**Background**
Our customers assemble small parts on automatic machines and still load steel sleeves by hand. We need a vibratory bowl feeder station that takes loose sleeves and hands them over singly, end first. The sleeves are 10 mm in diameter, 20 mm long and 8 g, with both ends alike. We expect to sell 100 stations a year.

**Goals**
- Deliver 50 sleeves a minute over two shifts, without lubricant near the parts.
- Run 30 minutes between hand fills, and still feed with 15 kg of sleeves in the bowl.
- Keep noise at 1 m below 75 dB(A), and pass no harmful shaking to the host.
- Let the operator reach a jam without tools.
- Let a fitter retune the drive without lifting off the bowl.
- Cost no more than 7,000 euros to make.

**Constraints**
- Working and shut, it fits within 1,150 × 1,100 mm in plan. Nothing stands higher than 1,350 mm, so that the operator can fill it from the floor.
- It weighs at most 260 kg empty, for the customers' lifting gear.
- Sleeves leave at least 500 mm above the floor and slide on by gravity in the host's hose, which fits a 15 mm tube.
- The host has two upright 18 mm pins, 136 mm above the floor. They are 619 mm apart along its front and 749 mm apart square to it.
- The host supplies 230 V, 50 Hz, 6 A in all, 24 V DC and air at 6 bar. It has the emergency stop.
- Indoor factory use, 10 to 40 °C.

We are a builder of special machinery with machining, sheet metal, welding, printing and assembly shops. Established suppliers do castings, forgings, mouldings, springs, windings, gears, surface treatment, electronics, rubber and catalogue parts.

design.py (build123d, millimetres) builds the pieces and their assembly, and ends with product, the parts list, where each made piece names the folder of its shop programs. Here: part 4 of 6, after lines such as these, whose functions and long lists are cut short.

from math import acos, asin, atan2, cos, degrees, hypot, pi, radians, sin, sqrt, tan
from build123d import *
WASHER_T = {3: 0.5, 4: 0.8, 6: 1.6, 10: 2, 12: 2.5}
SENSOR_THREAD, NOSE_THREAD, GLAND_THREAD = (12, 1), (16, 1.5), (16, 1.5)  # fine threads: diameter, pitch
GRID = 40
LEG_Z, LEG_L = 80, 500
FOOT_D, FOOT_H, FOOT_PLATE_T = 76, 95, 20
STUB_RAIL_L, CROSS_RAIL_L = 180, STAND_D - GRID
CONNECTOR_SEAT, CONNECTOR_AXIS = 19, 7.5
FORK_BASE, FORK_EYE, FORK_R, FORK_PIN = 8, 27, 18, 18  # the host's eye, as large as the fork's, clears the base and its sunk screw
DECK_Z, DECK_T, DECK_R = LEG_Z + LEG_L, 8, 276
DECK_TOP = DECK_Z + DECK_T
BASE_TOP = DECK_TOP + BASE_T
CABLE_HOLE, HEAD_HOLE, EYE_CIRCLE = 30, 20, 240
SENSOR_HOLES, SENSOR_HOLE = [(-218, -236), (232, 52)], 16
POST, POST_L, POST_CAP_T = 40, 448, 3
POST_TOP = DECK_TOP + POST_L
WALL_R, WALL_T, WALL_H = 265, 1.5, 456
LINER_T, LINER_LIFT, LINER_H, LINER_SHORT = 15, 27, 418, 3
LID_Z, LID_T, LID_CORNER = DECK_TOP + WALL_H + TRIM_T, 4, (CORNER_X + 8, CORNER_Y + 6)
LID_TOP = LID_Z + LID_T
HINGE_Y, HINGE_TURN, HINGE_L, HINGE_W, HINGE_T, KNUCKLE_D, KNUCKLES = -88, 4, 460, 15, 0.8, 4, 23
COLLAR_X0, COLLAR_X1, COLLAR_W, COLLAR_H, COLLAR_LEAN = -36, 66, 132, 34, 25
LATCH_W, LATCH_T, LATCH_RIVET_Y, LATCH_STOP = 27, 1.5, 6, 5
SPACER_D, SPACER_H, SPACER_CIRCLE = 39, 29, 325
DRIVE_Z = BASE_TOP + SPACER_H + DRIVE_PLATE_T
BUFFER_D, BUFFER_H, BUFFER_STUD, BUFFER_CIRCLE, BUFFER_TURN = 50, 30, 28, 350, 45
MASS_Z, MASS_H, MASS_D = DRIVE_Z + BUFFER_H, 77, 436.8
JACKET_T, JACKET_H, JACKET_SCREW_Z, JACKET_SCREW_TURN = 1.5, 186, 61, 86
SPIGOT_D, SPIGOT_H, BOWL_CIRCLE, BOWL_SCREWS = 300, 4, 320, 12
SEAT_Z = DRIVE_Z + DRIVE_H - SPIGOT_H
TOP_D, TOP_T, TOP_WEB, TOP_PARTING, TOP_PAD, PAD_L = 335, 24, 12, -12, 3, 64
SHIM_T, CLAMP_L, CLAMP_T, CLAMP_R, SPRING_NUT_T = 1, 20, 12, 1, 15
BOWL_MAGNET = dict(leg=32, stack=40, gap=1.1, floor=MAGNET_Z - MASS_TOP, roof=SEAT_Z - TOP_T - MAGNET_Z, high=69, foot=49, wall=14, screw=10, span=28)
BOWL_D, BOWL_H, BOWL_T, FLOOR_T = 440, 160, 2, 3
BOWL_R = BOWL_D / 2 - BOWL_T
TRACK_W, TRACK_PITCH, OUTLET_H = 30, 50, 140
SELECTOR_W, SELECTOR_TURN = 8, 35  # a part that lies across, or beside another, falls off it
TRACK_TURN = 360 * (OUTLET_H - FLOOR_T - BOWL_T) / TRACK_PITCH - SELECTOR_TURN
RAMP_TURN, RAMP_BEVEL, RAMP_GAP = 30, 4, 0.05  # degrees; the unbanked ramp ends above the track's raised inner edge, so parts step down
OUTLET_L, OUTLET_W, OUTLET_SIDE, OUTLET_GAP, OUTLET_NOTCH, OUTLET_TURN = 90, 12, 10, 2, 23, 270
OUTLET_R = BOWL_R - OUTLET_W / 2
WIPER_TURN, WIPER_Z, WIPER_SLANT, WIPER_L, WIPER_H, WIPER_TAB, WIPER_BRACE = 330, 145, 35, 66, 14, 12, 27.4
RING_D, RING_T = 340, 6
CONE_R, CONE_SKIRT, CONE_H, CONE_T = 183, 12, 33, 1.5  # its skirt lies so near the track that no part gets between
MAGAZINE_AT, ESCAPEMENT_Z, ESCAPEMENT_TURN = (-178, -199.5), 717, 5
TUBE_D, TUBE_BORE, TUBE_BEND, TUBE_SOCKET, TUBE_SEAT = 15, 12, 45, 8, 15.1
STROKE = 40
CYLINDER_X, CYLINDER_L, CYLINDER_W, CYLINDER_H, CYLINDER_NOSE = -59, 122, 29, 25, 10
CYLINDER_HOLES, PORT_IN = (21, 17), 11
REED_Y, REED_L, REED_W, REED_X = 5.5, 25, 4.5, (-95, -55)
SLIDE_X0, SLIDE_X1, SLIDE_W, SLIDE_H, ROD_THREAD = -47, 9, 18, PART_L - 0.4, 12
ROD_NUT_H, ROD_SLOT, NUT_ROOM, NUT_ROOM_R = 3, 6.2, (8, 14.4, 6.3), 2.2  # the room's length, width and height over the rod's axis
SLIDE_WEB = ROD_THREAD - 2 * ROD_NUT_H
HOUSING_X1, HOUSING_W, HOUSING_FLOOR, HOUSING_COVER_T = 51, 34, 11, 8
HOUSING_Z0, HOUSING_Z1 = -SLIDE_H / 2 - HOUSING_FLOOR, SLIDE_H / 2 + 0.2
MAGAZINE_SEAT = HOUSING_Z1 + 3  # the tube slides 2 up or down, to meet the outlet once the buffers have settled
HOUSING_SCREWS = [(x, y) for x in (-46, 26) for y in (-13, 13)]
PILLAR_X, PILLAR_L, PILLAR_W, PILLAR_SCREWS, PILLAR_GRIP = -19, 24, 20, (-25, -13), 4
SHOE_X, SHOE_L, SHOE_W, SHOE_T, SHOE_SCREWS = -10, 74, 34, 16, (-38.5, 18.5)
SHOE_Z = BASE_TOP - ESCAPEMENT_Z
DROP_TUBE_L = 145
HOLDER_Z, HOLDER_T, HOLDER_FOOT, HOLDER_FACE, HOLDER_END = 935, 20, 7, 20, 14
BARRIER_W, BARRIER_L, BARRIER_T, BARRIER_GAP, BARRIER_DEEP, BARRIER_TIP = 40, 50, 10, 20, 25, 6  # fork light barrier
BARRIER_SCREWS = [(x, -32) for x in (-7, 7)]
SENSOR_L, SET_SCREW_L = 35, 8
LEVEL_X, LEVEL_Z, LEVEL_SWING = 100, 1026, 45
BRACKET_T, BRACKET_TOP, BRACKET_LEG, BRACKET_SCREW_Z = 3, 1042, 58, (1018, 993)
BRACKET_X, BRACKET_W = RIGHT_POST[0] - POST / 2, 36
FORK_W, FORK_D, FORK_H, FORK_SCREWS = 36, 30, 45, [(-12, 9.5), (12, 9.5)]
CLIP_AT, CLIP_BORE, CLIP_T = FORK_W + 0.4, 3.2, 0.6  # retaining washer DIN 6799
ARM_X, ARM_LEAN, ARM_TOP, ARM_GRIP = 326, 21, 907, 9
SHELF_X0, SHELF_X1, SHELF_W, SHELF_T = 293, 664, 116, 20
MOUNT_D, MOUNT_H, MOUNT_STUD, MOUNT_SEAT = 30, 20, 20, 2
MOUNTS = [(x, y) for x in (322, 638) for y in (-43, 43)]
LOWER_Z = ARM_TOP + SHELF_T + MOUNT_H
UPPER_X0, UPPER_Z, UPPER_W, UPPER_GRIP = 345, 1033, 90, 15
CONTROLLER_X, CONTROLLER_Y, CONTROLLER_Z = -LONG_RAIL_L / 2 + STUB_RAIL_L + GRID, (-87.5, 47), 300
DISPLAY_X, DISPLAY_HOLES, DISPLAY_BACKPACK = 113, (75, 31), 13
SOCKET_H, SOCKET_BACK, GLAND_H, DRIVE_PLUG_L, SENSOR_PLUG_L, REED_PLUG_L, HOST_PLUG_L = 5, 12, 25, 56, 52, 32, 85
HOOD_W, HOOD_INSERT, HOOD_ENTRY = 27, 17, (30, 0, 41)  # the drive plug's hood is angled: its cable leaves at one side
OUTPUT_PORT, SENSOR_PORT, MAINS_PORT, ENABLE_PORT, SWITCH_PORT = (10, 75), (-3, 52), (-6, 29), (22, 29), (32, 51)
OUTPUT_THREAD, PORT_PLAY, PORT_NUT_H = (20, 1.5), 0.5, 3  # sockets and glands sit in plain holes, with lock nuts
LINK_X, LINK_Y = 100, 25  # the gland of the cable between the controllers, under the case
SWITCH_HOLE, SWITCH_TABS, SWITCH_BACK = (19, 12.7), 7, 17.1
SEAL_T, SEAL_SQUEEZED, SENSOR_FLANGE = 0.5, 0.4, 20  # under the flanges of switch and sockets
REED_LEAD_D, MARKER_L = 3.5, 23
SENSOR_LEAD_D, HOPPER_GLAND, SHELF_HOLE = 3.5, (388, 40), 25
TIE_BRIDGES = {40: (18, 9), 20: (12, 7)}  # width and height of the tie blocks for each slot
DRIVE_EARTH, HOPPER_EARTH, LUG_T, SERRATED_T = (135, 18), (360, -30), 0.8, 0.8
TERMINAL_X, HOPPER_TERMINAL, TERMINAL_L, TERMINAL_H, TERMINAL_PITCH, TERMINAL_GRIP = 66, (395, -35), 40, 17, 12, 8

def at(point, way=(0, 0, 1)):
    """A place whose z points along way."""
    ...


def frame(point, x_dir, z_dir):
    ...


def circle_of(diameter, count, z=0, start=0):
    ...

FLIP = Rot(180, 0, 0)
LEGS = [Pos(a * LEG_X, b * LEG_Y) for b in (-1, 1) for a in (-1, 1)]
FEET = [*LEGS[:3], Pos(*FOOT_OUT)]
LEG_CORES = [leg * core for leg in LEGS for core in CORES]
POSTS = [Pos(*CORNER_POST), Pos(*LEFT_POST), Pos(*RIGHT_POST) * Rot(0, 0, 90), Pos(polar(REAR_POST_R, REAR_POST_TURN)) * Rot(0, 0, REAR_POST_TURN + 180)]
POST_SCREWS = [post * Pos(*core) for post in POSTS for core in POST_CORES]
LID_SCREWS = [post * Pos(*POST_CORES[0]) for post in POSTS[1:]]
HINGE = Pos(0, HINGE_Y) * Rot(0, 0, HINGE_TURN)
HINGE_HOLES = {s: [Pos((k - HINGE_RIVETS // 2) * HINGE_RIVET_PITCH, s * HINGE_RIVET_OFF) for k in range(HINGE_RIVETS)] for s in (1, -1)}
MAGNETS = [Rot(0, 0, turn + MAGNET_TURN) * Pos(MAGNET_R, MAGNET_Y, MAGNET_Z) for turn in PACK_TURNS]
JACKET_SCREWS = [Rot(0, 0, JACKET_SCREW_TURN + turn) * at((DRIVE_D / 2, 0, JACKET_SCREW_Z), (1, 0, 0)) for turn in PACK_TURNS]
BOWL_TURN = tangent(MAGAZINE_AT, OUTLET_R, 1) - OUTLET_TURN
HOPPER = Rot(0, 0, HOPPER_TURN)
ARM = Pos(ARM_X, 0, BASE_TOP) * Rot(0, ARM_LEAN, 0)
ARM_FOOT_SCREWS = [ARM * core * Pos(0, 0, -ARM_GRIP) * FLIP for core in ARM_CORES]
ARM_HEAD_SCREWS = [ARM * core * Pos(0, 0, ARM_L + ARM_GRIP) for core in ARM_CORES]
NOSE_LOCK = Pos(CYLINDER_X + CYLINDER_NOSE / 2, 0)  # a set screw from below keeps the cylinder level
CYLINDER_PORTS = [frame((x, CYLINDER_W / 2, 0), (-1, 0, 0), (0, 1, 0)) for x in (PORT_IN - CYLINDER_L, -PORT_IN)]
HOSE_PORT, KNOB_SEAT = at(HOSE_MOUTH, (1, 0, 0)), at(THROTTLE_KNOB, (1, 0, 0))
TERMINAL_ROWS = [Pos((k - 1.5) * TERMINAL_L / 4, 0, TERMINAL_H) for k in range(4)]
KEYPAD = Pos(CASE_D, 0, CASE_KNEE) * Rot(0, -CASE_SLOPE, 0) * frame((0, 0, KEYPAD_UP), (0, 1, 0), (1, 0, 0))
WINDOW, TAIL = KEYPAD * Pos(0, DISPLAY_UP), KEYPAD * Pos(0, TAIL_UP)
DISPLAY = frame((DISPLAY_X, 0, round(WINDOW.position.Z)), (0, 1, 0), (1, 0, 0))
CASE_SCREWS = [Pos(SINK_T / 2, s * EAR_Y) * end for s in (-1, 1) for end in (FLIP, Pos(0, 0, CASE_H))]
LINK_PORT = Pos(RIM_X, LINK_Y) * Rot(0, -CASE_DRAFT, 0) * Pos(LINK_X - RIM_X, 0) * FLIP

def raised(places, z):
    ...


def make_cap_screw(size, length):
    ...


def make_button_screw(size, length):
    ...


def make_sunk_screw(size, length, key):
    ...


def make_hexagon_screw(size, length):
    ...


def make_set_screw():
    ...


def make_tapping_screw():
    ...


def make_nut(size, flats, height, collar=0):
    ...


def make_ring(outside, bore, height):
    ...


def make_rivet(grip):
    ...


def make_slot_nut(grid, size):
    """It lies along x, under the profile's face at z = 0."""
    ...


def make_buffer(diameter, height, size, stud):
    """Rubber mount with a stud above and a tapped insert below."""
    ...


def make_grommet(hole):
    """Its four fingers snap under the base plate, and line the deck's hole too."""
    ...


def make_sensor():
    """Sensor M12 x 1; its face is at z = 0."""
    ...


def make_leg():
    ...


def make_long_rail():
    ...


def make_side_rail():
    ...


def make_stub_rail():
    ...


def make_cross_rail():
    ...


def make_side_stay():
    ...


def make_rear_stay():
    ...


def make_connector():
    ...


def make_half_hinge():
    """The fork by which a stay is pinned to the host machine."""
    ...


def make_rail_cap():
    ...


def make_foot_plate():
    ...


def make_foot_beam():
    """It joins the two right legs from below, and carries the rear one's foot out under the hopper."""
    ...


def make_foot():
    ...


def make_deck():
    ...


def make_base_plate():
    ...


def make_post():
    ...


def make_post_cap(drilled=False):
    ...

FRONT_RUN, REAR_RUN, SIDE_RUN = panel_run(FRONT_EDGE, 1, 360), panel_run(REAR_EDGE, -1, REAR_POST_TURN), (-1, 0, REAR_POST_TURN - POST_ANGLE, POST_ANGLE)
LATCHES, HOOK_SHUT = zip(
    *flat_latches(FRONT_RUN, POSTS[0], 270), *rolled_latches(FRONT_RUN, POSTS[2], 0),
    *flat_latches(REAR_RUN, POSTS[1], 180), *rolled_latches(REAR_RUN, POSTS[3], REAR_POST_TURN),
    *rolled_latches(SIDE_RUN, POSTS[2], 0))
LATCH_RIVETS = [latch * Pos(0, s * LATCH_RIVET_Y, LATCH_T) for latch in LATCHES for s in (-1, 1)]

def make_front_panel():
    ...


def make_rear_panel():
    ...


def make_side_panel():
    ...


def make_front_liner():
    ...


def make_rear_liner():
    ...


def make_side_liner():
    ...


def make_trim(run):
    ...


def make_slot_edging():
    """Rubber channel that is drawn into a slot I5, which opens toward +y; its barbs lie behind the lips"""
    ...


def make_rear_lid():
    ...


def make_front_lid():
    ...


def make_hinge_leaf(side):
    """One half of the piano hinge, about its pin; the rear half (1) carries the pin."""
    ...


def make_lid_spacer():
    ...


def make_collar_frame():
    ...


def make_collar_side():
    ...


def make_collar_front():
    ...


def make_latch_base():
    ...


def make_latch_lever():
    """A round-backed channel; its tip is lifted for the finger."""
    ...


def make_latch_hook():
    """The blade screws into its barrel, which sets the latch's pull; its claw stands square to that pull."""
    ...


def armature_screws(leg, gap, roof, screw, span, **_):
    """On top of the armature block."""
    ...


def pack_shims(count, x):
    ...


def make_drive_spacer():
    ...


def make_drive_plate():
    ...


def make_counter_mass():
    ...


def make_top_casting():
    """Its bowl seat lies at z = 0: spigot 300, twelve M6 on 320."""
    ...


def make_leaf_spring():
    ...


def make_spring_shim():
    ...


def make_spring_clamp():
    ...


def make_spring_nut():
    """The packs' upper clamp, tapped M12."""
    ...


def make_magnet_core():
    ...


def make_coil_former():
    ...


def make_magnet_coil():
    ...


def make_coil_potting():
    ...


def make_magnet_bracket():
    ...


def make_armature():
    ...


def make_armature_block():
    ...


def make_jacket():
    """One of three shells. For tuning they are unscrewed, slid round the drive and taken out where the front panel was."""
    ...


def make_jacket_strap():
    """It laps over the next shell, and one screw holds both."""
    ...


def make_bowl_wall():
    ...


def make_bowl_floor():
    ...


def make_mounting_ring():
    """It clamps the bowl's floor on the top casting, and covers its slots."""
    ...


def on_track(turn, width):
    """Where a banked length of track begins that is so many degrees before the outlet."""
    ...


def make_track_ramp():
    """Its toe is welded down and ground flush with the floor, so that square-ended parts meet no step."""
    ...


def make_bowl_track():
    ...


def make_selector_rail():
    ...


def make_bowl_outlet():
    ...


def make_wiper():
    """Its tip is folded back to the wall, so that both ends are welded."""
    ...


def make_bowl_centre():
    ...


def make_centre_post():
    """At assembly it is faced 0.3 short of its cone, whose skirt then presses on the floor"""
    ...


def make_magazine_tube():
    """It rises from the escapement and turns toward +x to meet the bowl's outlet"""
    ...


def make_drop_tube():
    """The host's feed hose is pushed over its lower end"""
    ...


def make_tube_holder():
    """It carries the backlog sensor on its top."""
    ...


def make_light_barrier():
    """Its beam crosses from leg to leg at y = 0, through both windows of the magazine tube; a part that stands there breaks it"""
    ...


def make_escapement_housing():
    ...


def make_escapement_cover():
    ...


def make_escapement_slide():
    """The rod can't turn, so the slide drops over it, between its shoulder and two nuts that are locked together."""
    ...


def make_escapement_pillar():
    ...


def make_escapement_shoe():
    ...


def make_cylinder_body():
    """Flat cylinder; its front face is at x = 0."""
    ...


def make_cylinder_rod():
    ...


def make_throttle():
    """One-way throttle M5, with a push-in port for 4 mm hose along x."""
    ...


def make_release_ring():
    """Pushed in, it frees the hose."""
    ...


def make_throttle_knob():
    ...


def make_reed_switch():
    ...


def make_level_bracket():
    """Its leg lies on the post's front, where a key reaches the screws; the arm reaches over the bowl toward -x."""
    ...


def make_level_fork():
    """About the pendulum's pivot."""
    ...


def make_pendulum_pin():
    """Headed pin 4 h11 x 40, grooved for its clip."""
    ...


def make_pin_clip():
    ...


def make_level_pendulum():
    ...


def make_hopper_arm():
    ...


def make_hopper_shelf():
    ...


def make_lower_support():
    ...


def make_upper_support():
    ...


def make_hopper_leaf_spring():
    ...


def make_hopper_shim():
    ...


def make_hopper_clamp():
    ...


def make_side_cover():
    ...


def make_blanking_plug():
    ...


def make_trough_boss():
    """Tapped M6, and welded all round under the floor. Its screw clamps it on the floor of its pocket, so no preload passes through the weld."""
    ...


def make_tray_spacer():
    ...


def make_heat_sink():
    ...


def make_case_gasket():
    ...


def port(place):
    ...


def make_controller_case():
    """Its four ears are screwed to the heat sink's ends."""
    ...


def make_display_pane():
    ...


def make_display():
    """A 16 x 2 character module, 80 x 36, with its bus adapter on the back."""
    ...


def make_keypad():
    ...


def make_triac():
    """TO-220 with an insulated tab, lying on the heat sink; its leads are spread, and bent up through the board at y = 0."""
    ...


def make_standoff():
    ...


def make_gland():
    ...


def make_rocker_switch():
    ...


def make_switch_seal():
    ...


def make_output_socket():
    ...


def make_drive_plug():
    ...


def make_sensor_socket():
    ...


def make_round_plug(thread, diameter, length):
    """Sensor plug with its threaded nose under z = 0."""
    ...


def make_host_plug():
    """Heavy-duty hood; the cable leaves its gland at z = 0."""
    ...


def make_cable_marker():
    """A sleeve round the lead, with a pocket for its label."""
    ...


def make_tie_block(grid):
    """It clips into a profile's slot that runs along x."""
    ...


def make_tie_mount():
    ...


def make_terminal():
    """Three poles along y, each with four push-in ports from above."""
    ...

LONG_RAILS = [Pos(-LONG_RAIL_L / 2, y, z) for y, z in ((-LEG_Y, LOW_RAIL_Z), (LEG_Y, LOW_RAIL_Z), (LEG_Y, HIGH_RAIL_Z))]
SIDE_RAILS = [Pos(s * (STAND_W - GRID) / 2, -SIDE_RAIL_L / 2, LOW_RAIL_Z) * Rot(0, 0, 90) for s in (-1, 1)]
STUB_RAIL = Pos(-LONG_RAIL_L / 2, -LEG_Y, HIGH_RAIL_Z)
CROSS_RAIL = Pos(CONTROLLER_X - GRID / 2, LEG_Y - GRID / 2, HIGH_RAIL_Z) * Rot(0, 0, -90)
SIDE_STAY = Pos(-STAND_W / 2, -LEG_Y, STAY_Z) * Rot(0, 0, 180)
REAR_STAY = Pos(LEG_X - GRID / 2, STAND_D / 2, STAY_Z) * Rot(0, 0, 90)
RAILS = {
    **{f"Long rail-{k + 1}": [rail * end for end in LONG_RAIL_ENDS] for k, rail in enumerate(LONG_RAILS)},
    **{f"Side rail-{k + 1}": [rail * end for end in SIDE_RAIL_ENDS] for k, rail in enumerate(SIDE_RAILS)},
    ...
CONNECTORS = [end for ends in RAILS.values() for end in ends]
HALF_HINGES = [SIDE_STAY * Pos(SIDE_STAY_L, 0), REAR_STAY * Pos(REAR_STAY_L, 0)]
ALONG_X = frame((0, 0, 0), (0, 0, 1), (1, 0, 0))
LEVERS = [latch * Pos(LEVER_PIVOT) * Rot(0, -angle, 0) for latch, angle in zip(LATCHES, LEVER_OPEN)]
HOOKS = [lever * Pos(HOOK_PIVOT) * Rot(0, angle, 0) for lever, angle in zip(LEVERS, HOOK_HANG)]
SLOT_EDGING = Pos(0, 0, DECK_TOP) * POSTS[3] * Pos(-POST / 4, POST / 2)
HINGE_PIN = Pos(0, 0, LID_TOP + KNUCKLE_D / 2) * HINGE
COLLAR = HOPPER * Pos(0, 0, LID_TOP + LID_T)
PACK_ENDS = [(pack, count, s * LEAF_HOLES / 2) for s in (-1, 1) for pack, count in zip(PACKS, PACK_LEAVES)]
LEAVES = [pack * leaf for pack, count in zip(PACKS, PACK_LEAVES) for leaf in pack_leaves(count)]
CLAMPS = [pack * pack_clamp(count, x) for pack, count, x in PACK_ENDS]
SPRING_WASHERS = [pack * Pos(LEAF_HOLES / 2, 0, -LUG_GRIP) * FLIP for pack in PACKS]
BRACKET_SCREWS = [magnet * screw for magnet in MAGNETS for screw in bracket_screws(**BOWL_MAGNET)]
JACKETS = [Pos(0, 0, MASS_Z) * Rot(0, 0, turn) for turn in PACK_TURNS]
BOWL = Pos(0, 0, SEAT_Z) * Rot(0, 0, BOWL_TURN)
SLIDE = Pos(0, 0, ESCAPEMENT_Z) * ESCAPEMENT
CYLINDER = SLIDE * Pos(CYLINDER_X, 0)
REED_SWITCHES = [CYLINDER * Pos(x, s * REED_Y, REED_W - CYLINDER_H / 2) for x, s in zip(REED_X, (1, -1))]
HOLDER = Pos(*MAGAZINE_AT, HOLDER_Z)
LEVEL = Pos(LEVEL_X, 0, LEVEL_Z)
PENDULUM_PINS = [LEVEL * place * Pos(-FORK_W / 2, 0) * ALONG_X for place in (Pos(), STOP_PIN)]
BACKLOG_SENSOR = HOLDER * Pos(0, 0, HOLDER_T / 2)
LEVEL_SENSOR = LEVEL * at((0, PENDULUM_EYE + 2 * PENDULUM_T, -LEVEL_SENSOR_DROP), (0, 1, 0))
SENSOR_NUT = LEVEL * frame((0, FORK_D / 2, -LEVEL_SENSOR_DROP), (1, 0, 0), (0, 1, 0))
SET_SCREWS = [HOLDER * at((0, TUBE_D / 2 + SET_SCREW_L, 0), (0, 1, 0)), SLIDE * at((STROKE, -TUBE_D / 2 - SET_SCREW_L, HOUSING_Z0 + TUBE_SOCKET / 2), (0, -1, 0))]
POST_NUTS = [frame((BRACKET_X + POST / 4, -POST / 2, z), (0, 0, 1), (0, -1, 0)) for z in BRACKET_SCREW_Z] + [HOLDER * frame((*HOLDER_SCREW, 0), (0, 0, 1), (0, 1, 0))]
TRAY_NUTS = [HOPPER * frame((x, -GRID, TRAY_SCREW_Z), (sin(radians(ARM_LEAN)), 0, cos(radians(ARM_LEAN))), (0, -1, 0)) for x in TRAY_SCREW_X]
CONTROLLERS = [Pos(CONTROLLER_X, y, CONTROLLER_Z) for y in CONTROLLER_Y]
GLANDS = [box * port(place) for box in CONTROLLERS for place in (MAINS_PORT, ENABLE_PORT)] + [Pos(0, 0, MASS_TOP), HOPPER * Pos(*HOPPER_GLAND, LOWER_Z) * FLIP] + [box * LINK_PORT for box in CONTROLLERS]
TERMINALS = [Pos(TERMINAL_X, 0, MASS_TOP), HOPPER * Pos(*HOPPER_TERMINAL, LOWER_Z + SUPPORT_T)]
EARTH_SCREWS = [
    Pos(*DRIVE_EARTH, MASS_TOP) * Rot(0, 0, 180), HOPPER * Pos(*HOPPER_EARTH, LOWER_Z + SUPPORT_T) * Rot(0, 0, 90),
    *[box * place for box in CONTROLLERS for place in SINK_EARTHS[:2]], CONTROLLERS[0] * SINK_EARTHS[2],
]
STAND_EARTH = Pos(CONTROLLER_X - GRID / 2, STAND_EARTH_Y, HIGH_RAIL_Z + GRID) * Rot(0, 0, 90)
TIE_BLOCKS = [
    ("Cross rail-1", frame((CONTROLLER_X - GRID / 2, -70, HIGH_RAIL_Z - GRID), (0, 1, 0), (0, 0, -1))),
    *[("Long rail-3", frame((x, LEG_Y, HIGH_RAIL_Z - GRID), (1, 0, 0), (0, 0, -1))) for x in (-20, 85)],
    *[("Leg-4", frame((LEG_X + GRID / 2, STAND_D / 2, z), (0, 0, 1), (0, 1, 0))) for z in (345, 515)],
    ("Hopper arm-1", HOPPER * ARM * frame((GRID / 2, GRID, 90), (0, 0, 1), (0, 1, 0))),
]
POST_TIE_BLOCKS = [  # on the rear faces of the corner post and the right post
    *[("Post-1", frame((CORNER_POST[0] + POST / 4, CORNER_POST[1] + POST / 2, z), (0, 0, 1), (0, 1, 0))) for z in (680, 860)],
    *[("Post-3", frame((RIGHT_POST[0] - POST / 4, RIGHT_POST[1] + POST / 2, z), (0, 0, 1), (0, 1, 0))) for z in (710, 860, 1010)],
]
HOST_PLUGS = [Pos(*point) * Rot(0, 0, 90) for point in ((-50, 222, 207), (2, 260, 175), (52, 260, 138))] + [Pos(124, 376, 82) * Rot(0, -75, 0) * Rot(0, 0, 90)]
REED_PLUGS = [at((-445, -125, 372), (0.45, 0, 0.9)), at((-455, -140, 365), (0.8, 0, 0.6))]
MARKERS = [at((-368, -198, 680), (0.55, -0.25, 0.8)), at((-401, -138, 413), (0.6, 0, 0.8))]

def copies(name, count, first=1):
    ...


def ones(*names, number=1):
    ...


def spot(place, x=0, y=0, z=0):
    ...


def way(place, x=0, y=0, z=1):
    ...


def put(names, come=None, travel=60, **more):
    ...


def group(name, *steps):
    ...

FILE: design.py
def made(material, finish, *names, **more):
    return {name: {"folder": name.lower().replace(" ", "_"), "material": material, "finish": finish, **more} for name in names}


def bought(what, material, finish, grams, *threads):
    return {"bought": what, "material": material, "finish": finish, "grams": grams, **({"threads": list(threads)} if threads else {})}


def thread(male, d, pitch, start, end):
    """From start to end: points, or heights on the piece's z axis."""
    start, end = (p if isinstance(p, list) else [0, 0, p] for p in (start, end))
    return {"male": male, "d": d, "pitch": pitch, "from": start, "to": end}


ABOVE, BELOW, RIGHT, LEFT, FRONT, BEHIND = (0, 0, 1), (0, 0, -1), (1, 0, 0), (-1, 0, 0), (0, -1, 0), (0, 1, 0)
DRIVE_WIRED = "Magnet screw-6", "Hopper magnet screw-2"
SUPPLY_ROWS = 0, 3  # where each drive's cable enters its terminal
BOARDS = "Controller board-1", "Hopper controller board-1"
BOWL_AMPS, HOPPER_AMPS = 4.05, 0.9
SENSOR_CORES = [["+24V_OUT", "1", "1", "brown", 0.03], ["GND", "3", "3", "blue", 0.03], ["SENSOR", "4", "4", "black", 0.01]]


def connector_steps(rail):
    """A rail gets its connectors, screws and slot nuts before it slides into the slots."""
    owners = [name for name, ends in RAILS.items() for _ in ends]
    steps = []
    for k, end in enumerate(RAILS[rail], owners.index(rail) + 1):
        steps += [put(f"Connector screw-{k}", way(end), 25), put(f"Connector-{k}", way(end), 25), put(f"Slot nut-{k}", way(end, -1, 0, 0), 20)]
    return steps


def magnet_groups(prefix, k, pole):
    names = "magnet bracket", "magnet core", "coil former", "magnet coil", "coil potting", "armature block", "armature"
    bracket, core, former, coil, potting, carrier, keeper = (f"{(prefix + name).capitalize()}-{k}" for name in names)
    ahead = way(pole, 0, -1, 0)
    return [
        group(f"{prefix}coil {k}", put(former), put(coil, in_place="wound"), put(potting, in_place="poured")),
        group(f"{prefix}magnet {k}", put(bracket), put(core, ahead), put(f"@{prefix}coil {k}", ahead)),
        group(f"{prefix}armature {k}", put(carrier), put(keeper, way(pole, 0, 1, 0))),
    ]


def pack_steps(leaf, shim, packs, counts, under=2):
    """Of a leaf's two shims, so many lie under it."""
    steps, k = [], 0
    for pack, count in zip(packs, counts):
        for _ in range(count):
            k += 1
            shims = [f"{shim}-{k}", f"{shim}-{k + sum(counts)}"]
            steps += [put(names, way(pack), 40) for names in (shims[:under], f"{leaf}-{k}", shims[under:]) if names]
    return steps


def latch_steps(first, count=4):
    steps = []
    for k in range(first, first + count):
        steps += [put(ones("Latch base", "Latch lever", "Latch hook", number=k), way(LATCHES[k - 1]), 40), put(copies("Latch rivet", 2, 2 * k - 1), way(LATCHES[k - 1], z=-1), 15)]
    return steps


def controller_steps(k):
    """It is built, wired, shut and tested on the bench, beside the other one."""
    return [
        group(f"case {k}", put(f"Controller case-{k}"), put(f"Display pane-{k}", way(KEYPAD)), put(f"Keypad-{k}", way(KEYPAD)), put(f"Display-{k}", LEFT, 130), put(copies("Display screw", 4, 4 * k - 3), LEFT, 130),
              put(ones("Switch seal", "Output socket seal", "Sensor socket seal", number=k), RIGHT), put(ones("Output socket", "Sensor socket", "Mains switch", number=k) + copies("Cable gland", 2, 2 * k - 1), RIGHT),
              put([f"Output lock nut-{k}", *copies("Gland lock nut", 3, 4 * k - 3)], LEFT, 130),
              put(f"Cable gland-{6 + k}", way(LINK_PORT)), put(f"Gland lock nut-{4 * k}", path=[way(LINK_PORT, z=-10), [-130, 0, 0]])),
        group(f"controller {k}", put(f"Heat sink-{k}"), put(f"Case gasket-{k}", RIGHT),
              put([f"Triac-{k}", *copies("Standoff", 4, 4 * k - 3), *copies("Earth lock washer", 2, 2 * k + 1)], RIGHT), put([f"Triac screw-{k}", *copies("Earth screw", 2, 2 * k + 1)], RIGHT),
              put(BOARDS[k - 1], RIGHT), put(copies("Board screw", 4, 4 * k - 3), RIGHT),
              put(f"@case {k}", RIGHT, 150), *[put(f"Case screw-{n}", way(place), 15) for n, place in enumerate(CASE_SCREWS, 4 * k - 3)]),
    ]


def end_at(on, by, place, z=0, **more):
    """A cable's end, which it leaves along the place's z."""
    return {"on": on, "by": by, "at": spot(place, z=z), "out": way(place), **more}


def gland_hold(k):
    return {"by": f"Cable gland-{k}", "at": spot(GLANDS[k - 1], z=GLAND_H / 2), "along": way(GLANDS[k - 1])}


def tie_hold(k, along, across):
    return {"tie": f"Tie block-{k}", "at": spot(TIE_BLOCKS[k - 1][1], z=TIE_BRIDGES[GRID][1] + across / 2), "along": list(along)}


def sensor_tie(copy, place):
    """A sensor's cable runs along x over a small tie bridge."""
    return {"tie": copy, "at": spot(place, z=TIE_BRIDGES[POST // 2][1] + SENSOR_LEAD_D / 2), "along": way(place, 1, 0, 0)}


def post_tie(k):
    """It is closed before the panels go on."""
    copy = f"Post tie block-{k}"
    return {**sensor_tie(copy, POST_TIE_BLOCKS[k - 1][1]), "after": copy}


def terminal_end(k, row, poles, first=0):
    """At one row of a drive's terminal, whose poles are LOAD, N and PE."""
    place = TERMINALS[k - 1] * TERMINAL_ROWS[row] * Pos(0, (2 * first + poles - 3) * TERMINAL_PITCH / 2)
    return end_at(f"Drive terminal-{k}", "spring", place, row=way(place, 0, 1, 0), pitch=TERMINAL_PITCH, after=DRIVE_WIRED[k - 1])


def earth_end(k, **more):
    return end_at(f"Earth screw-{k}", "ring M4", EARTH_SCREWS[k - 1] * ALONG_X, row=way(EARTH_SCREWS[k - 1]), **more)


def earth_harness(k, name, row, *run):
    return {
        "name": name,
        "after": DRIVE_WIRED[k - 1],
        "ends": {"terminal": terminal_end(k, row, 1, 2), "earth": earth_end(k)},
        "runs": [["terminal", *run, "earth"]],
        "wires": [["PE", "terminal.1", "earth.1", "1.5 mm2 green-yellow"]],
    }


def magnet_harness(name, coil, place, amps, terminal, *run, **holds):
    return {
        "name": name,
        "after": terminal["after"],
        "ends": {"coil": end_at(coil, "lead", place), "terminal": terminal},
        "holds": holds,
        "runs": [{"via": ["coil", *run, "terminal"], "cover": "sleeve"}],
        "wires": [["LOAD", "terminal.1", "coil.1", "0.5 mm2 brown silicone", amps], ["N", "terminal.2", "coil.2", "0.5 mm2 blue silicone", amps]],
    }


def within(k, *points):
    return [spot(CONTROLLERS[k - 1], *point) for point in points]


def case_harnesses(k, name, amps):
    """The leads from a controller's front to its board. All lie in loops, so that the case can be held 150 off for plugging, and for changing the fuse."""
    box = CONTROLLERS[k - 1]

    def lead(title, front, ref, runs, ends=(), **content):
        return {"name": f"{name} {title}", "after": f"Board screw-{4 * k}", "ends": {"front": front, "board": {"board": BOARDS[k - 1], "ref": ref}, **dict(ends)}, "runs": runs, **content}

    return [
        lead("output", end_at(f"Output socket-{k}", "screw", box * port(OUTPUT_PORT) * FLIP, SOCKET_BACK, row=list(BEHIND), pitch=5), "J2",
             [["front", 260, *within(k, (100, 15, 100), (95, 22, 165), (68, 22, 165), (65, 22, 90)), "board"],
              ["front", 310, *within(k, (105, 35, 95), (100, 40, 155), (75, 42, 155), (60, 40, 50), (35, 36, 40)), "earth"]], {"earth": earth_end(2 * k + 2)},
             wires=[["LOAD", "board.1", "front.1", "1 mm2 brown", amps], ["N", "board.2", "front.2", "1 mm2 blue", amps], ["PE", "earth.1", "front.PE", "1 mm2 green-yellow"]]),
        lead("input", end_at(f"Sensor socket-{k}", "lead", box * port(SENSOR_PORT) * FLIP, SOCKET_BACK), "J4", [{"via": ["front", 300, *within(k, (105, -10, 70), (110, -25, 150), (88, -28, 150), (82, -28, 100), (60, -30, 105), (62, -30, 175)), "board"], "cover": "sleeve"}],
             wires=[[net, f"board.{n}", f"front.{pin}", f"0.25 mm2 {colour}", current] for n, (net, pin, _, colour, current) in enumerate(SENSOR_CORES, 1)]),
        lead("display", end_at(f"Display-{k}", "JST XH 4", box * DISPLAY * FLIP, DISPLAY_BACKPACK, row=list(BEHIND), keyed="label"), "J5", [{"via": ["front", 220, *within(k, (80, -5, 170), (82, -12, 115), (60, -14, 115), (58, -15, 175)), "board"], "cover": "sleeve"}],
             wires=[[net, f"board.{n}", f"front.{pin}", f"0.25 mm2 {colour}", 0.03] for n, (net, pin, colour) in enumerate((("GND", 1, "black"), ("+5V", 2, "red"), ("SCL", 4, "yellow"), ("SDA", 3, "white")), 1)]),
        lead("keypad", end_at(f"Keypad-{k}", "lead", box * TAIL * FLIP, row=list(FRONT)), "J6", [["front", 260, *within(k, (105, 3, 150), (98, 3, 100), (70, 3, 100), (64, 3, 175)), "board"]],
             cables=[{"kind": "ribbon 8-way", "from": "front", "to": "board", "amps": 0.01}]),
    ]

def controller_harness(k, name, amps, sensor, holds, runs):
    """A controller's four cables: mains and enable from the host, one to its drive and one from its sensor."""
    box, wired = CONTROLLERS[k - 1], f"Board screw-{4 * k}"
    # Earth lies on the connectors' own PE contact, which mates first and bonds a metal hood
    power = [["L", "1", "1", "brown", amps], ["N", "2", "2", "blue", amps], ["PE", "PE", "PE", "green-yellow", 0]]
    return {
        "name": name,
        "ends": {
            "mains": {"by": "strip", "at": spot(box * port(MAINS_PORT), z=-20), "along": list(LEFT)},
            **{use: {"board": BOARDS[k - 1], "ref": ref, "after": wired, "fitted_in_place": True} for use, ref in (("supply", "J1"), ("enable", "J3"))},
            **{use: end_at(f"Mains switch-{k}", "spade 4.8", box * port(SWITCH_PORT) * Pos(s * SWITCH_TABS / 2, 0, SEAL_SQUEEZED) * FLIP, SWITCH_BACK - 4, after=f"Mains switch-{k}", fitted_in_place=True)
               for use, s in (("switch in", 1), ("switch out", -1))},
            "earth": earth_end(2 * k + 1, after=wired, fitted_in_place=True),
            "output": end_at(f"Output socket-{k}", "heavy-duty 3", box * port(OUTPUT_PORT) * Pos(0, 0, SOCKET_H) * at(HOOD_ENTRY, RIGHT), drawn=f"Drive plug-{k}", fitted_in_place=True),
            "input": end_at(f"Sensor socket-{k}", "M12 4", box * port(SENSOR_PORT), SOCKET_H + SENSOR_PLUG_L, drawn=f"Sensor plug-{k}", fitted_in_place=True),
            "host mains": end_at(f"Host plug-{2 * k - 1}", "heavy-duty 6", HOST_PLUGS[2 * k - 2], drawn=f"Host plug-{2 * k - 1}", fitted_in_place=True),
            "host enable": end_at(f"Host plug-{2 * k}", "heavy-duty 6", HOST_PLUGS[2 * k - 1], drawn=f"Host plug-{2 * k}", fitted_in_place=True, keyed="coding pins"),
            "magnet": terminal_end(k, SUPPLY_ROWS[k - 1], 3),
            "sensor": sensor,
        },
        "holds": {"mains gland": gland_hold(2 * k - 1), "enable gland": gland_hold(2 * k), "drive gland": gland_hold(4 + k), **holds},
        "runs": [
            ["mains gland", 33, "mains"], ["mains", 310, *within(k, (100, -25, 40), (112, -40, 115), (88, -42, 115), (62, -42, 20), (35, -38, 14)), "earth"],
            *[{"via": via, "cover": "sleeve"} for via in (
                ["mains", 95, spot(box, 80, 15, 38), "switch in"], ["mains", 250, *within(k, (95, -30, 50), (98, -38, 135), (72, -38, 135), (68, -28, 75)), "supply"],
                ["supply", 250, *within(k, (70, -18, 80), (72, -15, 150), (90, 15, 150), (88, 28, 70)), "switch out"])],
            ["enable gland", 335, *within(k, (70, 10, 28), (58, 15, 75), (100, 32, 125), (85, 30, 180)), "enable"], *runs,
        ],
        "wires": [
            ["L", "mains.1", "switch in.1", "1 mm2 brown", amps], ["L_SW", "switch out.1", "supply.1", "1 mm2 brown", amps],
            ["N", "mains.2", "supply.2", "1 mm2 blue", amps], ["PE", "mains.PE", "earth.1", "1 mm2 green-yellow"],
        ],
        "cables": [
            {"kind": "3x1 grey cable", "d": 6.8, "from": "host mains", "to": "mains", "cores": power},
            {"kind": "2x0.75 grey cable", "d": 6, "from": "host enable", "to": "enable", "cores": [["ENABLE+", "1", "1", "brown", 0.01], ["ENABLE-", "2", "2", "white", 0.01]]},
            {"kind": "3x0.75 grey cable", "d": 6, "from": "output", "to": "magnet", "cores": [[net, *core[1:]] for net, core in zip(("LOAD", "N", "PE"), power)]},
            {"kind": "3x0.14 grey cable", "d": SENSOR_LEAD_D, "from": "input", "to": "sensor", "cores": SENSOR_CORES},
        ],
    }


def link_harness():
    """The bowl controller's running contact lies in series with the hopper controller's enable, so the hopper never fills a standing bowl.
    The loop between the glands lets either case, or a whole controller, stand 200 off."""
    inner = [within(k, (92, 28, 40), (58, 36, 65), (62, 36, 100), (112, 36, 122), (100, 37, 165)) for k in (1, 2)]
    return {
        "name": "Interlock",
        "ends": {use: {"board": BOARDS[k - 1], "ref": "J8", "after": f"Board screw-{4 * k}", "fitted_in_place": True, "keyed": "5.08 pitch"} for k, use in enumerate(("status", "interlock"), 1)},
        "holds": {"bowl gland": gland_hold(7), "hopper gland": gland_hold(8)},
        "runs": [["status", 320, *inner[0][::-1], "bowl gland", 300, *[[CONTROLLER_X + LINK_X, y, 180] for y in (-35, 45)], "hopper gland", 320, *inner[1], "interlock"]],
        "cables": [{"kind": "2x0.75 grey cable", "d": 6, "from": "status", "to": "interlock", "cores": [["STATUS_C>ENABLE+", "1", "1", "brown", 0.01], ["STATUS_E>INTERLOCK", "2", "2", "white", 0.01]]}],
    }


def reed_harness(k, droop, *run, **holds):
    return {
        "name": f"Reed switch {k}",
        "ends": {"switch": end_at(f"Reed switch-{k}", "lead", REED_SWITCHES[k - 1] * at((-REED_L / 2, 0, -REED_W), (-1, 0, -droop))), "plug": end_at(f"Reed plug-{k}", "mould", REED_PLUGS[k - 1], REED_PLUG_L)},
        "holds": {"marker": {"by": f"Cable marker-{k}", "at": spot(MARKERS[k - 1]), "along": way(MARKERS[k - 1])}, **holds},
        "runs": [["switch", *run, "plug"]],
        "cables": [{"kind": "3x0.14 grey cable", "d": REED_LEAD_D, "from": "switch", "to": "plug",
                    "cores": [["HOST 24V", "1", "1", "brown", 0.03], ["HOST 0V", "3", "3", "blue", 0.01], [f"SLIDE {k}", "2", "4", "black", 0.02]]}],
    }


if __name__ == "__main__":
    cap = {size: make_cap_screw(*size) for size in ((3, 6), (3, 16), (4, 8), (4, 16), (4, 20), (5, 12), (5, 20), (5, 35), (6, 20), (6, 25), (6, 35), (6, 40), (8, 25), (8, 30), (8, 45), (8, 60), (10, 30), (10, 60), (12, 55))}
    button = {size: make_button_screw(*size) for size in ((4, 8), (4, 10), (4, 12), (5, 8), (5, 10), (5, 25), (6, 8), (6, 10), (8, 12), (8, 30))}
    leg, long_rail, side_rail, connector, half_hinge = make_leg(), make_long_rail(), make_side_rail(), make_connector(), make_half_hinge()
    slot_nut, post_nut, foot_plate, foot, foot_nut = make_slot_nut(GRID, 8), make_slot_nut(POST // 2, 5), make_foot_plate(), make_foot(), make_nut(12, 18, 6)
    post, lid_post_cap, lid_spacer, collar_side = make_post(), make_post_cap(True), make_lid_spacer(), make_collar_side()
    latch_base, latch_lever, latch_hook = make_latch_base(), make_latch_lever(), make_latch_hook()
    latch_rivet, hinge_rivet = make_rivet(LATCH_T + WALL_T), make_rivet(HINGE_T + LID_T + WASHER_T[3])
    spacer, buffer, mount = make_drive_spacer(), make_buffer(BUFFER_D, BUFFER_H, 10, BUFFER_STUD), make_buffer(MOUNT_D, MOUNT_H, 8, MOUNT_STUD)
    buffer_screw, jacket, strap, rod_nut, pin_clip = make_hexagon_screw(10, 30), make_jacket(), make_jacket_strap(), make_nut(6, 10, ROD_NUT_H), make_pin_clip()
    leaf, shim, clamp, bolt = make_leaf_spring(), make_spring_shim(), make_spring_clamp(), make_hexagon_screw(12, 70)
    spring_nut, upper_bolt, stay_screw = make_spring_nut(), make_hexagon_screw(12, 90), make_sunk_screw(8, 30, 5)
    core, former, coil, bracket, armature, armature_block = make_magnet_core(), make_coil_former(), make_magnet_coil(), make_magnet_bracket(), make_armature(), make_armature_block()
    hopper_leaf, hopper_shim, hopper_clamp, side_cover, blanking_plug = make_hopper_leaf_spring(), make_hopper_shim(), make_hopper_clamp(), make_side_cover(), make_blanking_plug()
    washer = {size: make_ring(outside, bore, WASHER_T[size]) for size, outside, bore in ((3, 7, 3.2), (4, 9, 4.3), (6, 12, 6.4), (10, 20, 10.5), (12, 24, 13))}
    lock_washer, output_nut, gland_nut = make_ring(9, 4.3, SERRATED_T), make_nut(OUTPUT_THREAD[0], 24, PORT_NUT_H), make_nut(GLAND_THREAD[0], 19, PORT_NUT_H)
    output_seal, sensor_seal = make_ring(25, OUTPUT_THREAD[0], SEAL_T), make_ring(SENSOR_FLANGE, GLAND_THREAD[0], SEAL_T)
    boss, tray_spacer, pin = make_trough_boss(), make_tray_spacer(), make_pendulum_pin()
    throttle, reed_switch, sensor, set_screw, grommet = make_throttle(), make_reed_switch(), make_sensor(), make_set_screw(), make_grommet(SENSOR_HOLE)
    sensor_nut, potting, release_ring, throttle_knob = make_nut(SENSOR_THREAD[0], 18, 6), make_coil_potting(), make_release_ring(), make_throttle_knob()
    sink, case, keypad, standoff, tapping_screw = make_heat_sink(), make_controller_case(), make_keypad(), make_standoff(), make_tapping_screw()
    gasket, switch_seal, pane, display, triac, terminal = make_case_gasket(), make_switch_seal(), make_display_pane(), make_display(), make_triac(), make_terminal()
    marker, gland, switch, output_socket, drive_plug, sensor_socket = make_cable_marker(), make_gland(), make_rocker_switch(), make_output_socket(), make_drive_plug(), make_sensor_socket()
    sensor_plug, reed_plug, host_plug, tie_block = make_round_plug(12, 18, SENSOR_PLUG_L), make_round_plug(8, 11, REED_PLUG_L), make_host_plug(), make_tie_block(GRID)
    post_tie_block, tie_mount = make_tie_block(POST // 2), make_tie_mount()

    assembly = Compound(children=[
        *[place * leg for place in raised(LEGS, LEG_Z)],  # Leg
        *[place * long_rail for place in LONG_RAILS],  # Long rail
        *[place * side_rail for place in SIDE_RAILS],  # Side rail
        STUB_RAIL * make_stub_rail(),  # Stub rail-1
        CROSS_RAIL * make_cross_rail(),  # Cross rail-1
        SIDE_STAY * make_side_stay(),  # Side stay-1
        REAR_STAY * make_rear_stay(),  # Rear stay-1
        *[place * connector for place in CONNECTORS],  # Connector
        *[place * Pos(CONNECTOR_SEAT, 0, -CONNECTOR_AXIS) * ALONG_X * cap[8, 30] for place in CONNECTORS],  # Connector screw
        *[place * Pos(0, 0, -CONNECTOR_AXIS) * ALONG_X * slot_nut for place in CONNECTORS],  # Slot nut
        *[place * slot_nut for place in [*TRAY_NUTS, STAND_EARTH]],  # Slot nut
        CROSS_RAIL * Pos(CROSS_RAIL_L, 0) * ALONG_X * make_rail_cap(),  # Rail cap-1
        *[place * half_hinge for place in HALF_HINGES],  # Half hinge
        *[place * Pos(FORK_BASE, 0) * ALONG_X * stay_screw for place in HALF_HINGES],  # Stay screw
        Pos(0, 0, LEG_Z - FOOT_PLATE_T) * make_foot_beam(),  # Foot beam-1
        *[place * foot_plate for place in raised(LEGS[::2], LEG_Z - FOOT_PLATE_T)],  # Foot plate
        *[place * FLIP * cap[8, 30] for place in raised(LEG_CORES, LEG_Z - FOOT_PLATE_T / 2)],  # Foot plate screw
        *[place * foot for place in FEET],  # Levelling foot
        *[place * FLIP * foot_nut for place in raised(FEET, LEG_Z - FOOT_PLATE_T)],  # Foot lock nut

        Pos(0, 0, DECK_Z) * make_deck(),  # Deck-1
        Pos(0, 0, DECK_TOP) * make_base_plate(),  # Base plate-1
        *[place * cap[8, 45] for place in raised(LEG_CORES, BASE_TOP)],  # Leg screw
        Pos(0, 0, BASE_TOP) * make_grommet(CABLE_HOLE),  # Drive cable bush-1
        *[Pos(x, y, BASE_TOP) * grommet for x, y in SENSOR_HOLES],  # Cable bush
        *[place * post for place in raised(POSTS, DECK_TOP)],  # Post
        *[place * FLIP * cap[5, 20] for place in raised(POST_SCREWS, DECK_Z)],  # Post screw
        Pos(0, 0, POST_TOP) * POSTS[0] * make_post_cap(),  # Corner post cap-1
        *[place * lid_post_cap for place in raised(POSTS[1:], POST_TOP)],  # Lid post cap
        *[place * post_nut for place in POST_NUTS],  # Post slot nut
        Pos(0, 0, DECK_TOP) * make_front_panel(),  # Front panel-1
        Pos(0, 0, DECK_TOP) * make_rear_panel(),  # Rear panel-1
        Pos(0, 0, DECK_TOP) * make_side_panel(),  # Side panel-1
        Pos(0, 0, DECK_TOP + LINER_LIFT) * make_front_liner(),  # Front liner-1
        Pos(0, 0, DECK_TOP + LINER_LIFT) * make_rear_liner(),  # Rear liner-1
        Pos(0, 0, DECK_TOP + LINER_LIFT) * make_side_liner(),  # Side liner-1
        Pos(0, 0, LID_Z) * make_trim(FRONT_RUN),  # Front trim-1
        Pos(0, 0, LID_Z) * make_trim(REAR_RUN),  # Rear trim-1
        Pos(0, 0, LID_Z) * make_trim(SIDE_RUN),  # Side trim-1
        SLOT_EDGING * make_slot_edging(),  # Slot edging-1
        *[place * latch_base for place in LATCHES],  # Latch base
        *[place * latch_lever for place in LEVERS],  # Latch lever
        *[place * latch_hook for place in HOOKS],  # Latch hook
        *[place * latch_rivet for place in LATCH_RIVETS],  # Latch rivet
        Pos(0, 0, LID_Z) * make_rear_lid(),  # Rear lid-1
        Pos(0, 0, LID_Z) * make_front_lid(),  # Front lid-1
        HINGE_PIN * make_hinge_leaf(1),  # Piano hinge rear-1
        HINGE_PIN * make_hinge_leaf(-1),  # Piano hinge front-1
        *[Pos(0, 0, LID_TOP + HINGE_T) * HINGE * place * hinge_rivet for side in (1, -1) for place in HINGE_HOLES[side]],  # Hinge rivet
        *[Pos(0, 0, LID_Z) * HINGE * place * FLIP * washer[3] for side in (1, -1) for place in HINGE_HOLES[side]],  # Hinge washer
        *[place * lid_spacer for place in raised(LID_SCREWS, POST_TOP + POST_CAP_T)],  # Lid spacer
        *[place * button[5, 25] for place in raised(LID_SCREWS, LID_TOP)],  # Lid screw
        HOPPER * Pos(0, 0, LID_TOP) * make_collar_frame(),  # Collar frame-1
        *[COLLAR * Location(Plane.XZ.offset(y)) * collar_side for y in (COLLAR_W / 2 - LID_T, -COLLAR_W / 2)],  # Collar side
        COLLAR * Pos(COLLAR_X0 + COLLAR_H * tan(radians(COLLAR_LEAN)), 0) * Rot(0, -90 - COLLAR_LEAN, 0) * FLIP * make_collar_front(),  # Collar front-1

        *[place * spacer for place in circle_of(SPACER_CIRCLE, 4, BASE_TOP)],  # Drive spacer
        Pos(0, 0, BASE_TOP + SPACER_H) * make_drive_plate(),  # Drive plate-1
        *[place * FLIP * cap[10, 60] for place in circle_of(SPACER_CIRCLE, 4, DECK_TOP)],  # Drive plate screw
        *[place * buffer for place in circle_of(BUFFER_CIRCLE, 3, DRIVE_Z, BUFFER_TURN)],  # Rubber buffer
        *[place * FLIP * washer[10] for place in circle_of(BUFFER_CIRCLE, 3, BASE_TOP + SPACER_H, BUFFER_TURN)],  # Buffer washer
        *[place * FLIP * buffer_screw for place in circle_of(BUFFER_CIRCLE, 3, BASE_TOP + SPACER_H - WASHER_T[10], BUFFER_TURN)],  # Buffer screw
        Pos(0, 0, MASS_Z) * make_counter_mass(),  # Counter mass-1
        Pos(0, 0, SEAT_Z) * make_top_casting(),  # Top casting-1
        *[place * leaf for place in LEAVES],  # Leaf spring
        *[pack * place * shim for pack, count, x in PACK_ENDS for place in pack_shims(count, x)],  # Spring shim
        *[place * clamp for place in CLAMPS[:3]],  # Spring clamp
        *[place * spring_nut for place in CLAMPS[3:]],  # Spring nut
        *[place * washer[12] for place in SPRING_WASHERS],  # Pack washer
        *[place * Pos(0, 0, CLAMP_T) * Rot(0, 0, 90) * bolt for place in CLAMPS[:3]],  # Spring bolt
        *[place * Pos(0, 0, WASHER_T[12]) * Rot(0, 0, 90) * upper_bolt for place in SPRING_WASHERS],  # Upper spring bolt
        *[place * bracket for place in MAGNETS],  # Magnet bracket
        *[place * core for place in MAGNETS],  # Magnet core
        *[place * former for place in MAGNETS],  # Coil former
        *[place * coil for place in MAGNETS],  # Magnet coil
        *[place * potting for place in MAGNETS],  # Coil potting
        *[place * washer[10] for place in BRACKET_SCREWS],  # Magnet washer
        *[place * cap[10, 30] for place in raised(BRACKET_SCREWS, WASHER_T[10])],  # Magnet screw
        *[place * armature for place in MAGNETS],  # Armature
        *[place * armature_block for place in MAGNETS],  # Armature block
        *[magnet * place * cap[10, 30] for magnet in MAGNETS for place in raised(armature_screws(**BOWL_MAGNET), TOP_WEB)],  # Armature screw
        *[place * jacket for place in JACKETS],  # Jacket
        *[place * strap for place in JACKETS],  # Jacket strap
        *[place * Pos(0, 0, JACKET_T) * button[5, 10] for place in raised(JACKET_SCREWS, MASS_Z)],  # Jacket screw

        Pos(0, 0, SEAT_Z) * make_bowl_floor(),  # Bowl floor-1
        BOWL * make_bowl_wall(),  # Bowl wall-1
        BOWL * Pos(0, 0, FLOOR_T + BOWL_T / 2) * Rot(0, 0, OUTLET_TURN + SELECTOR_TURN + TRACK_TURN + RAMP_GAP + RAMP_TURN) * make_track_ramp(),  # Track ramp-1
        BOWL * on_track(SELECTOR_TURN + TRACK_TURN, TRACK_W) * make_bowl_track(),  # Bowl track-1
        BOWL * on_track(SELECTOR_TURN, SELECTOR_W) * make_selector_rail(),  # Selector rail-1
        BOWL * Pos(0, -OUTLET_R, OUTLET_H) * make_bowl_outlet(),  # Bowl outlet-1
        BOWL * Rot(0, 0, WIPER_TURN) * frame((BOWL_R - 0.08, 0, WIPER_Z), FRONT, LEFT) * make_wiper(),  # Wiper-1
        Pos(0, 0, SEAT_Z + FLOOR_T) * make_mounting_ring(),  # Mounting ring-1
        *[place * cap[6, 20] for place in circle_of(BOWL_CIRCLE, BOWL_SCREWS, SEAT_Z + FLOOR_T + RING_T)],  # Bowl screw
        BOWL * make_centre_post(),  # Centre post-1
        BOWL * Pos(0, 0, FLOOR_T) * make_bowl_centre(),  # Bowl centre-1
        BOWL * Pos(0, 0, FLOOR_T + CONE_H + CONE_T) * cap[12, 55],  # Centre screw-1

        SLIDE * Pos(0, 0, SHOE_Z) * make_escapement_shoe(),  # Escapement shoe-1
        *[SLIDE * Pos(x, 0, SHOE_Z + SHOE_T / 2) * cap[6, 20] for x in SHOE_SCREWS],  # Shoe screw
        SLIDE * Pos(PILLAR_X, 0, SHOE_Z + SHOE_T) * make_escapement_pillar(),  # Escapement pillar-1
        *[SLIDE * Pos(x, 0) * end * cap[5, 12] for end in (Pos(0, 0, SHOE_Z + SHOE_T - PILLAR_GRIP) * FLIP, Pos(0, 0, HOUSING_Z0 + PILLAR_GRIP)) for x in PILLAR_SCREWS],  # Pillar screw
        SLIDE * make_escapement_housing(),  # Escapement housing-1
        SLIDE * make_escapement_slide(),  # Escapement slide-1
        SLIDE * Pos(0, 0, HOUSING_Z1) * make_escapement_cover(),  # Escapement cover-1
        *[SLIDE * Pos(x, y, HOUSING_Z1 + HOUSING_COVER_T) * washer[4] for x, y in HOUSING_SCREWS],  # Escapement washer
        *[SLIDE * Pos(x, y, HOUSING_Z1 + HOUSING_COVER_T + WASHER_T[4]) * cap[4, 16] for x, y in HOUSING_SCREWS],  # Escapement screw
        CYLINDER * make_cylinder_body(),  # Cylinder body-1
        SLIDE * Pos(SLIDE_X0, 0) * ALONG_X * make_cylinder_rod(),  # Cylinder rod-1
        *[SLIDE * Pos(SLIDE_X0 + SLIDE_WEB + k * ROD_NUT_H, 0) * ALONG_X * rod_nut for k in (0, 1)],  # Rod nut
        CYLINDER * at((-CYLINDER_L, -CYLINDER_HOLES[0] / 2, CYLINDER_HOLES[1] / 2), LEFT) * cap[4, 8],  # Cylinder cap screw-1
        *[CYLINDER * place * throttle for place in CYLINDER_PORTS],  # Throttle valve
        *[CYLINDER * place * HOSE_PORT * release_ring for place in CYLINDER_PORTS],  # Release ring
        *[CYLINDER * place * KNOB_SEAT * throttle_knob for place in CYLINDER_PORTS],  # Throttle knob
        *[place * reed_switch for place in REED_SWITCHES],  # Reed switch
        Pos(*MAGAZINE_AT, ESCAPEMENT_Z + MAGAZINE_SEAT) * Rot(0, 0, BOWL_TURN) * make_magazine_tube(),  # Magazine tube-1
        SLIDE * Pos(STROKE, 0, HOUSING_Z0 + TUBE_SOCKET - DROP_TUBE_L) * make_drop_tube(),  # Drop tube-1
        HOLDER * make_tube_holder(),  # Tube holder-1
        POST_NUTS[2] * Pos(0, 0, HOLDER_FOOT) * cap[5, 12],  # Tube holder screw-1
        *[place * set_screw for place in SET_SCREWS],  # Tube set screw
        SLIDE * NOSE_LOCK * FLIP * Pos(0, 0, NOSE_THREAD[0] / 2 + SET_SCREW_L) * set_screw,  # Nose set screw-1
        BACKLOG_SENSOR * make_light_barrier(),  # Backlog sensor-1
        *[BACKLOG_SENSOR * Pos(x, y, BARRIER_T) * cap[4, 20] for x, y in BARRIER_SCREWS],  # Backlog screw

        Pos(BRACKET_X, 0, BRACKET_TOP) * make_level_bracket(),  # Level bracket-1
        *[place * Pos(0, 0, BRACKET_T) * button[5, 8] for place in POST_NUTS[:2]],  # Level bracket screw
        LEVEL * make_level_fork(),  # Level fork-1
        *[Pos(LEVEL_X + x, y, BRACKET_TOP) * button[4, 12] for x, y in FORK_SCREWS],  # Level fork screw
        LEVEL * make_level_pendulum(),  # Level pendulum-1
        *[place * pin for place in PENDULUM_PINS],  # Pendulum pin
        *[place * Pos(0, 0, CLIP_AT) * pin_clip for place in PENDULUM_PINS],  # Pin clip
        LEVEL_SENSOR * sensor,  # Level sensor-1
        SENSOR_NUT * sensor_nut,  # Sensor lock nut-1

        HOPPER * ARM * make_hopper_arm(),  # Hopper arm-1
        *[HOPPER * place * cap[8, 30] for place in ARM_FOOT_SCREWS + ARM_HEAD_SCREWS],  # Arm screw
        HOPPER * Pos(0, 0, ARM_TOP) * make_hopper_shelf(),  # Hopper shelf-1
        *[HOPPER * Pos(x, y, ARM_TOP + SHELF_T) * mount for x, y in MOUNTS],  # Hopper mount
        *[HOPPER * Pos(x, y, ARM_TOP + MOUNT_SEAT) * FLIP * cap[8, 25] for x, y in MOUNTS],  # Mount screw

        HOPPER * Pos(0, 0, LOWER_Z) * make_lower_support(),  # Lower support-1
        HOPPER * Pos(0, 0, UPPER_Z) * make_upper_support(),  # Upper support-1
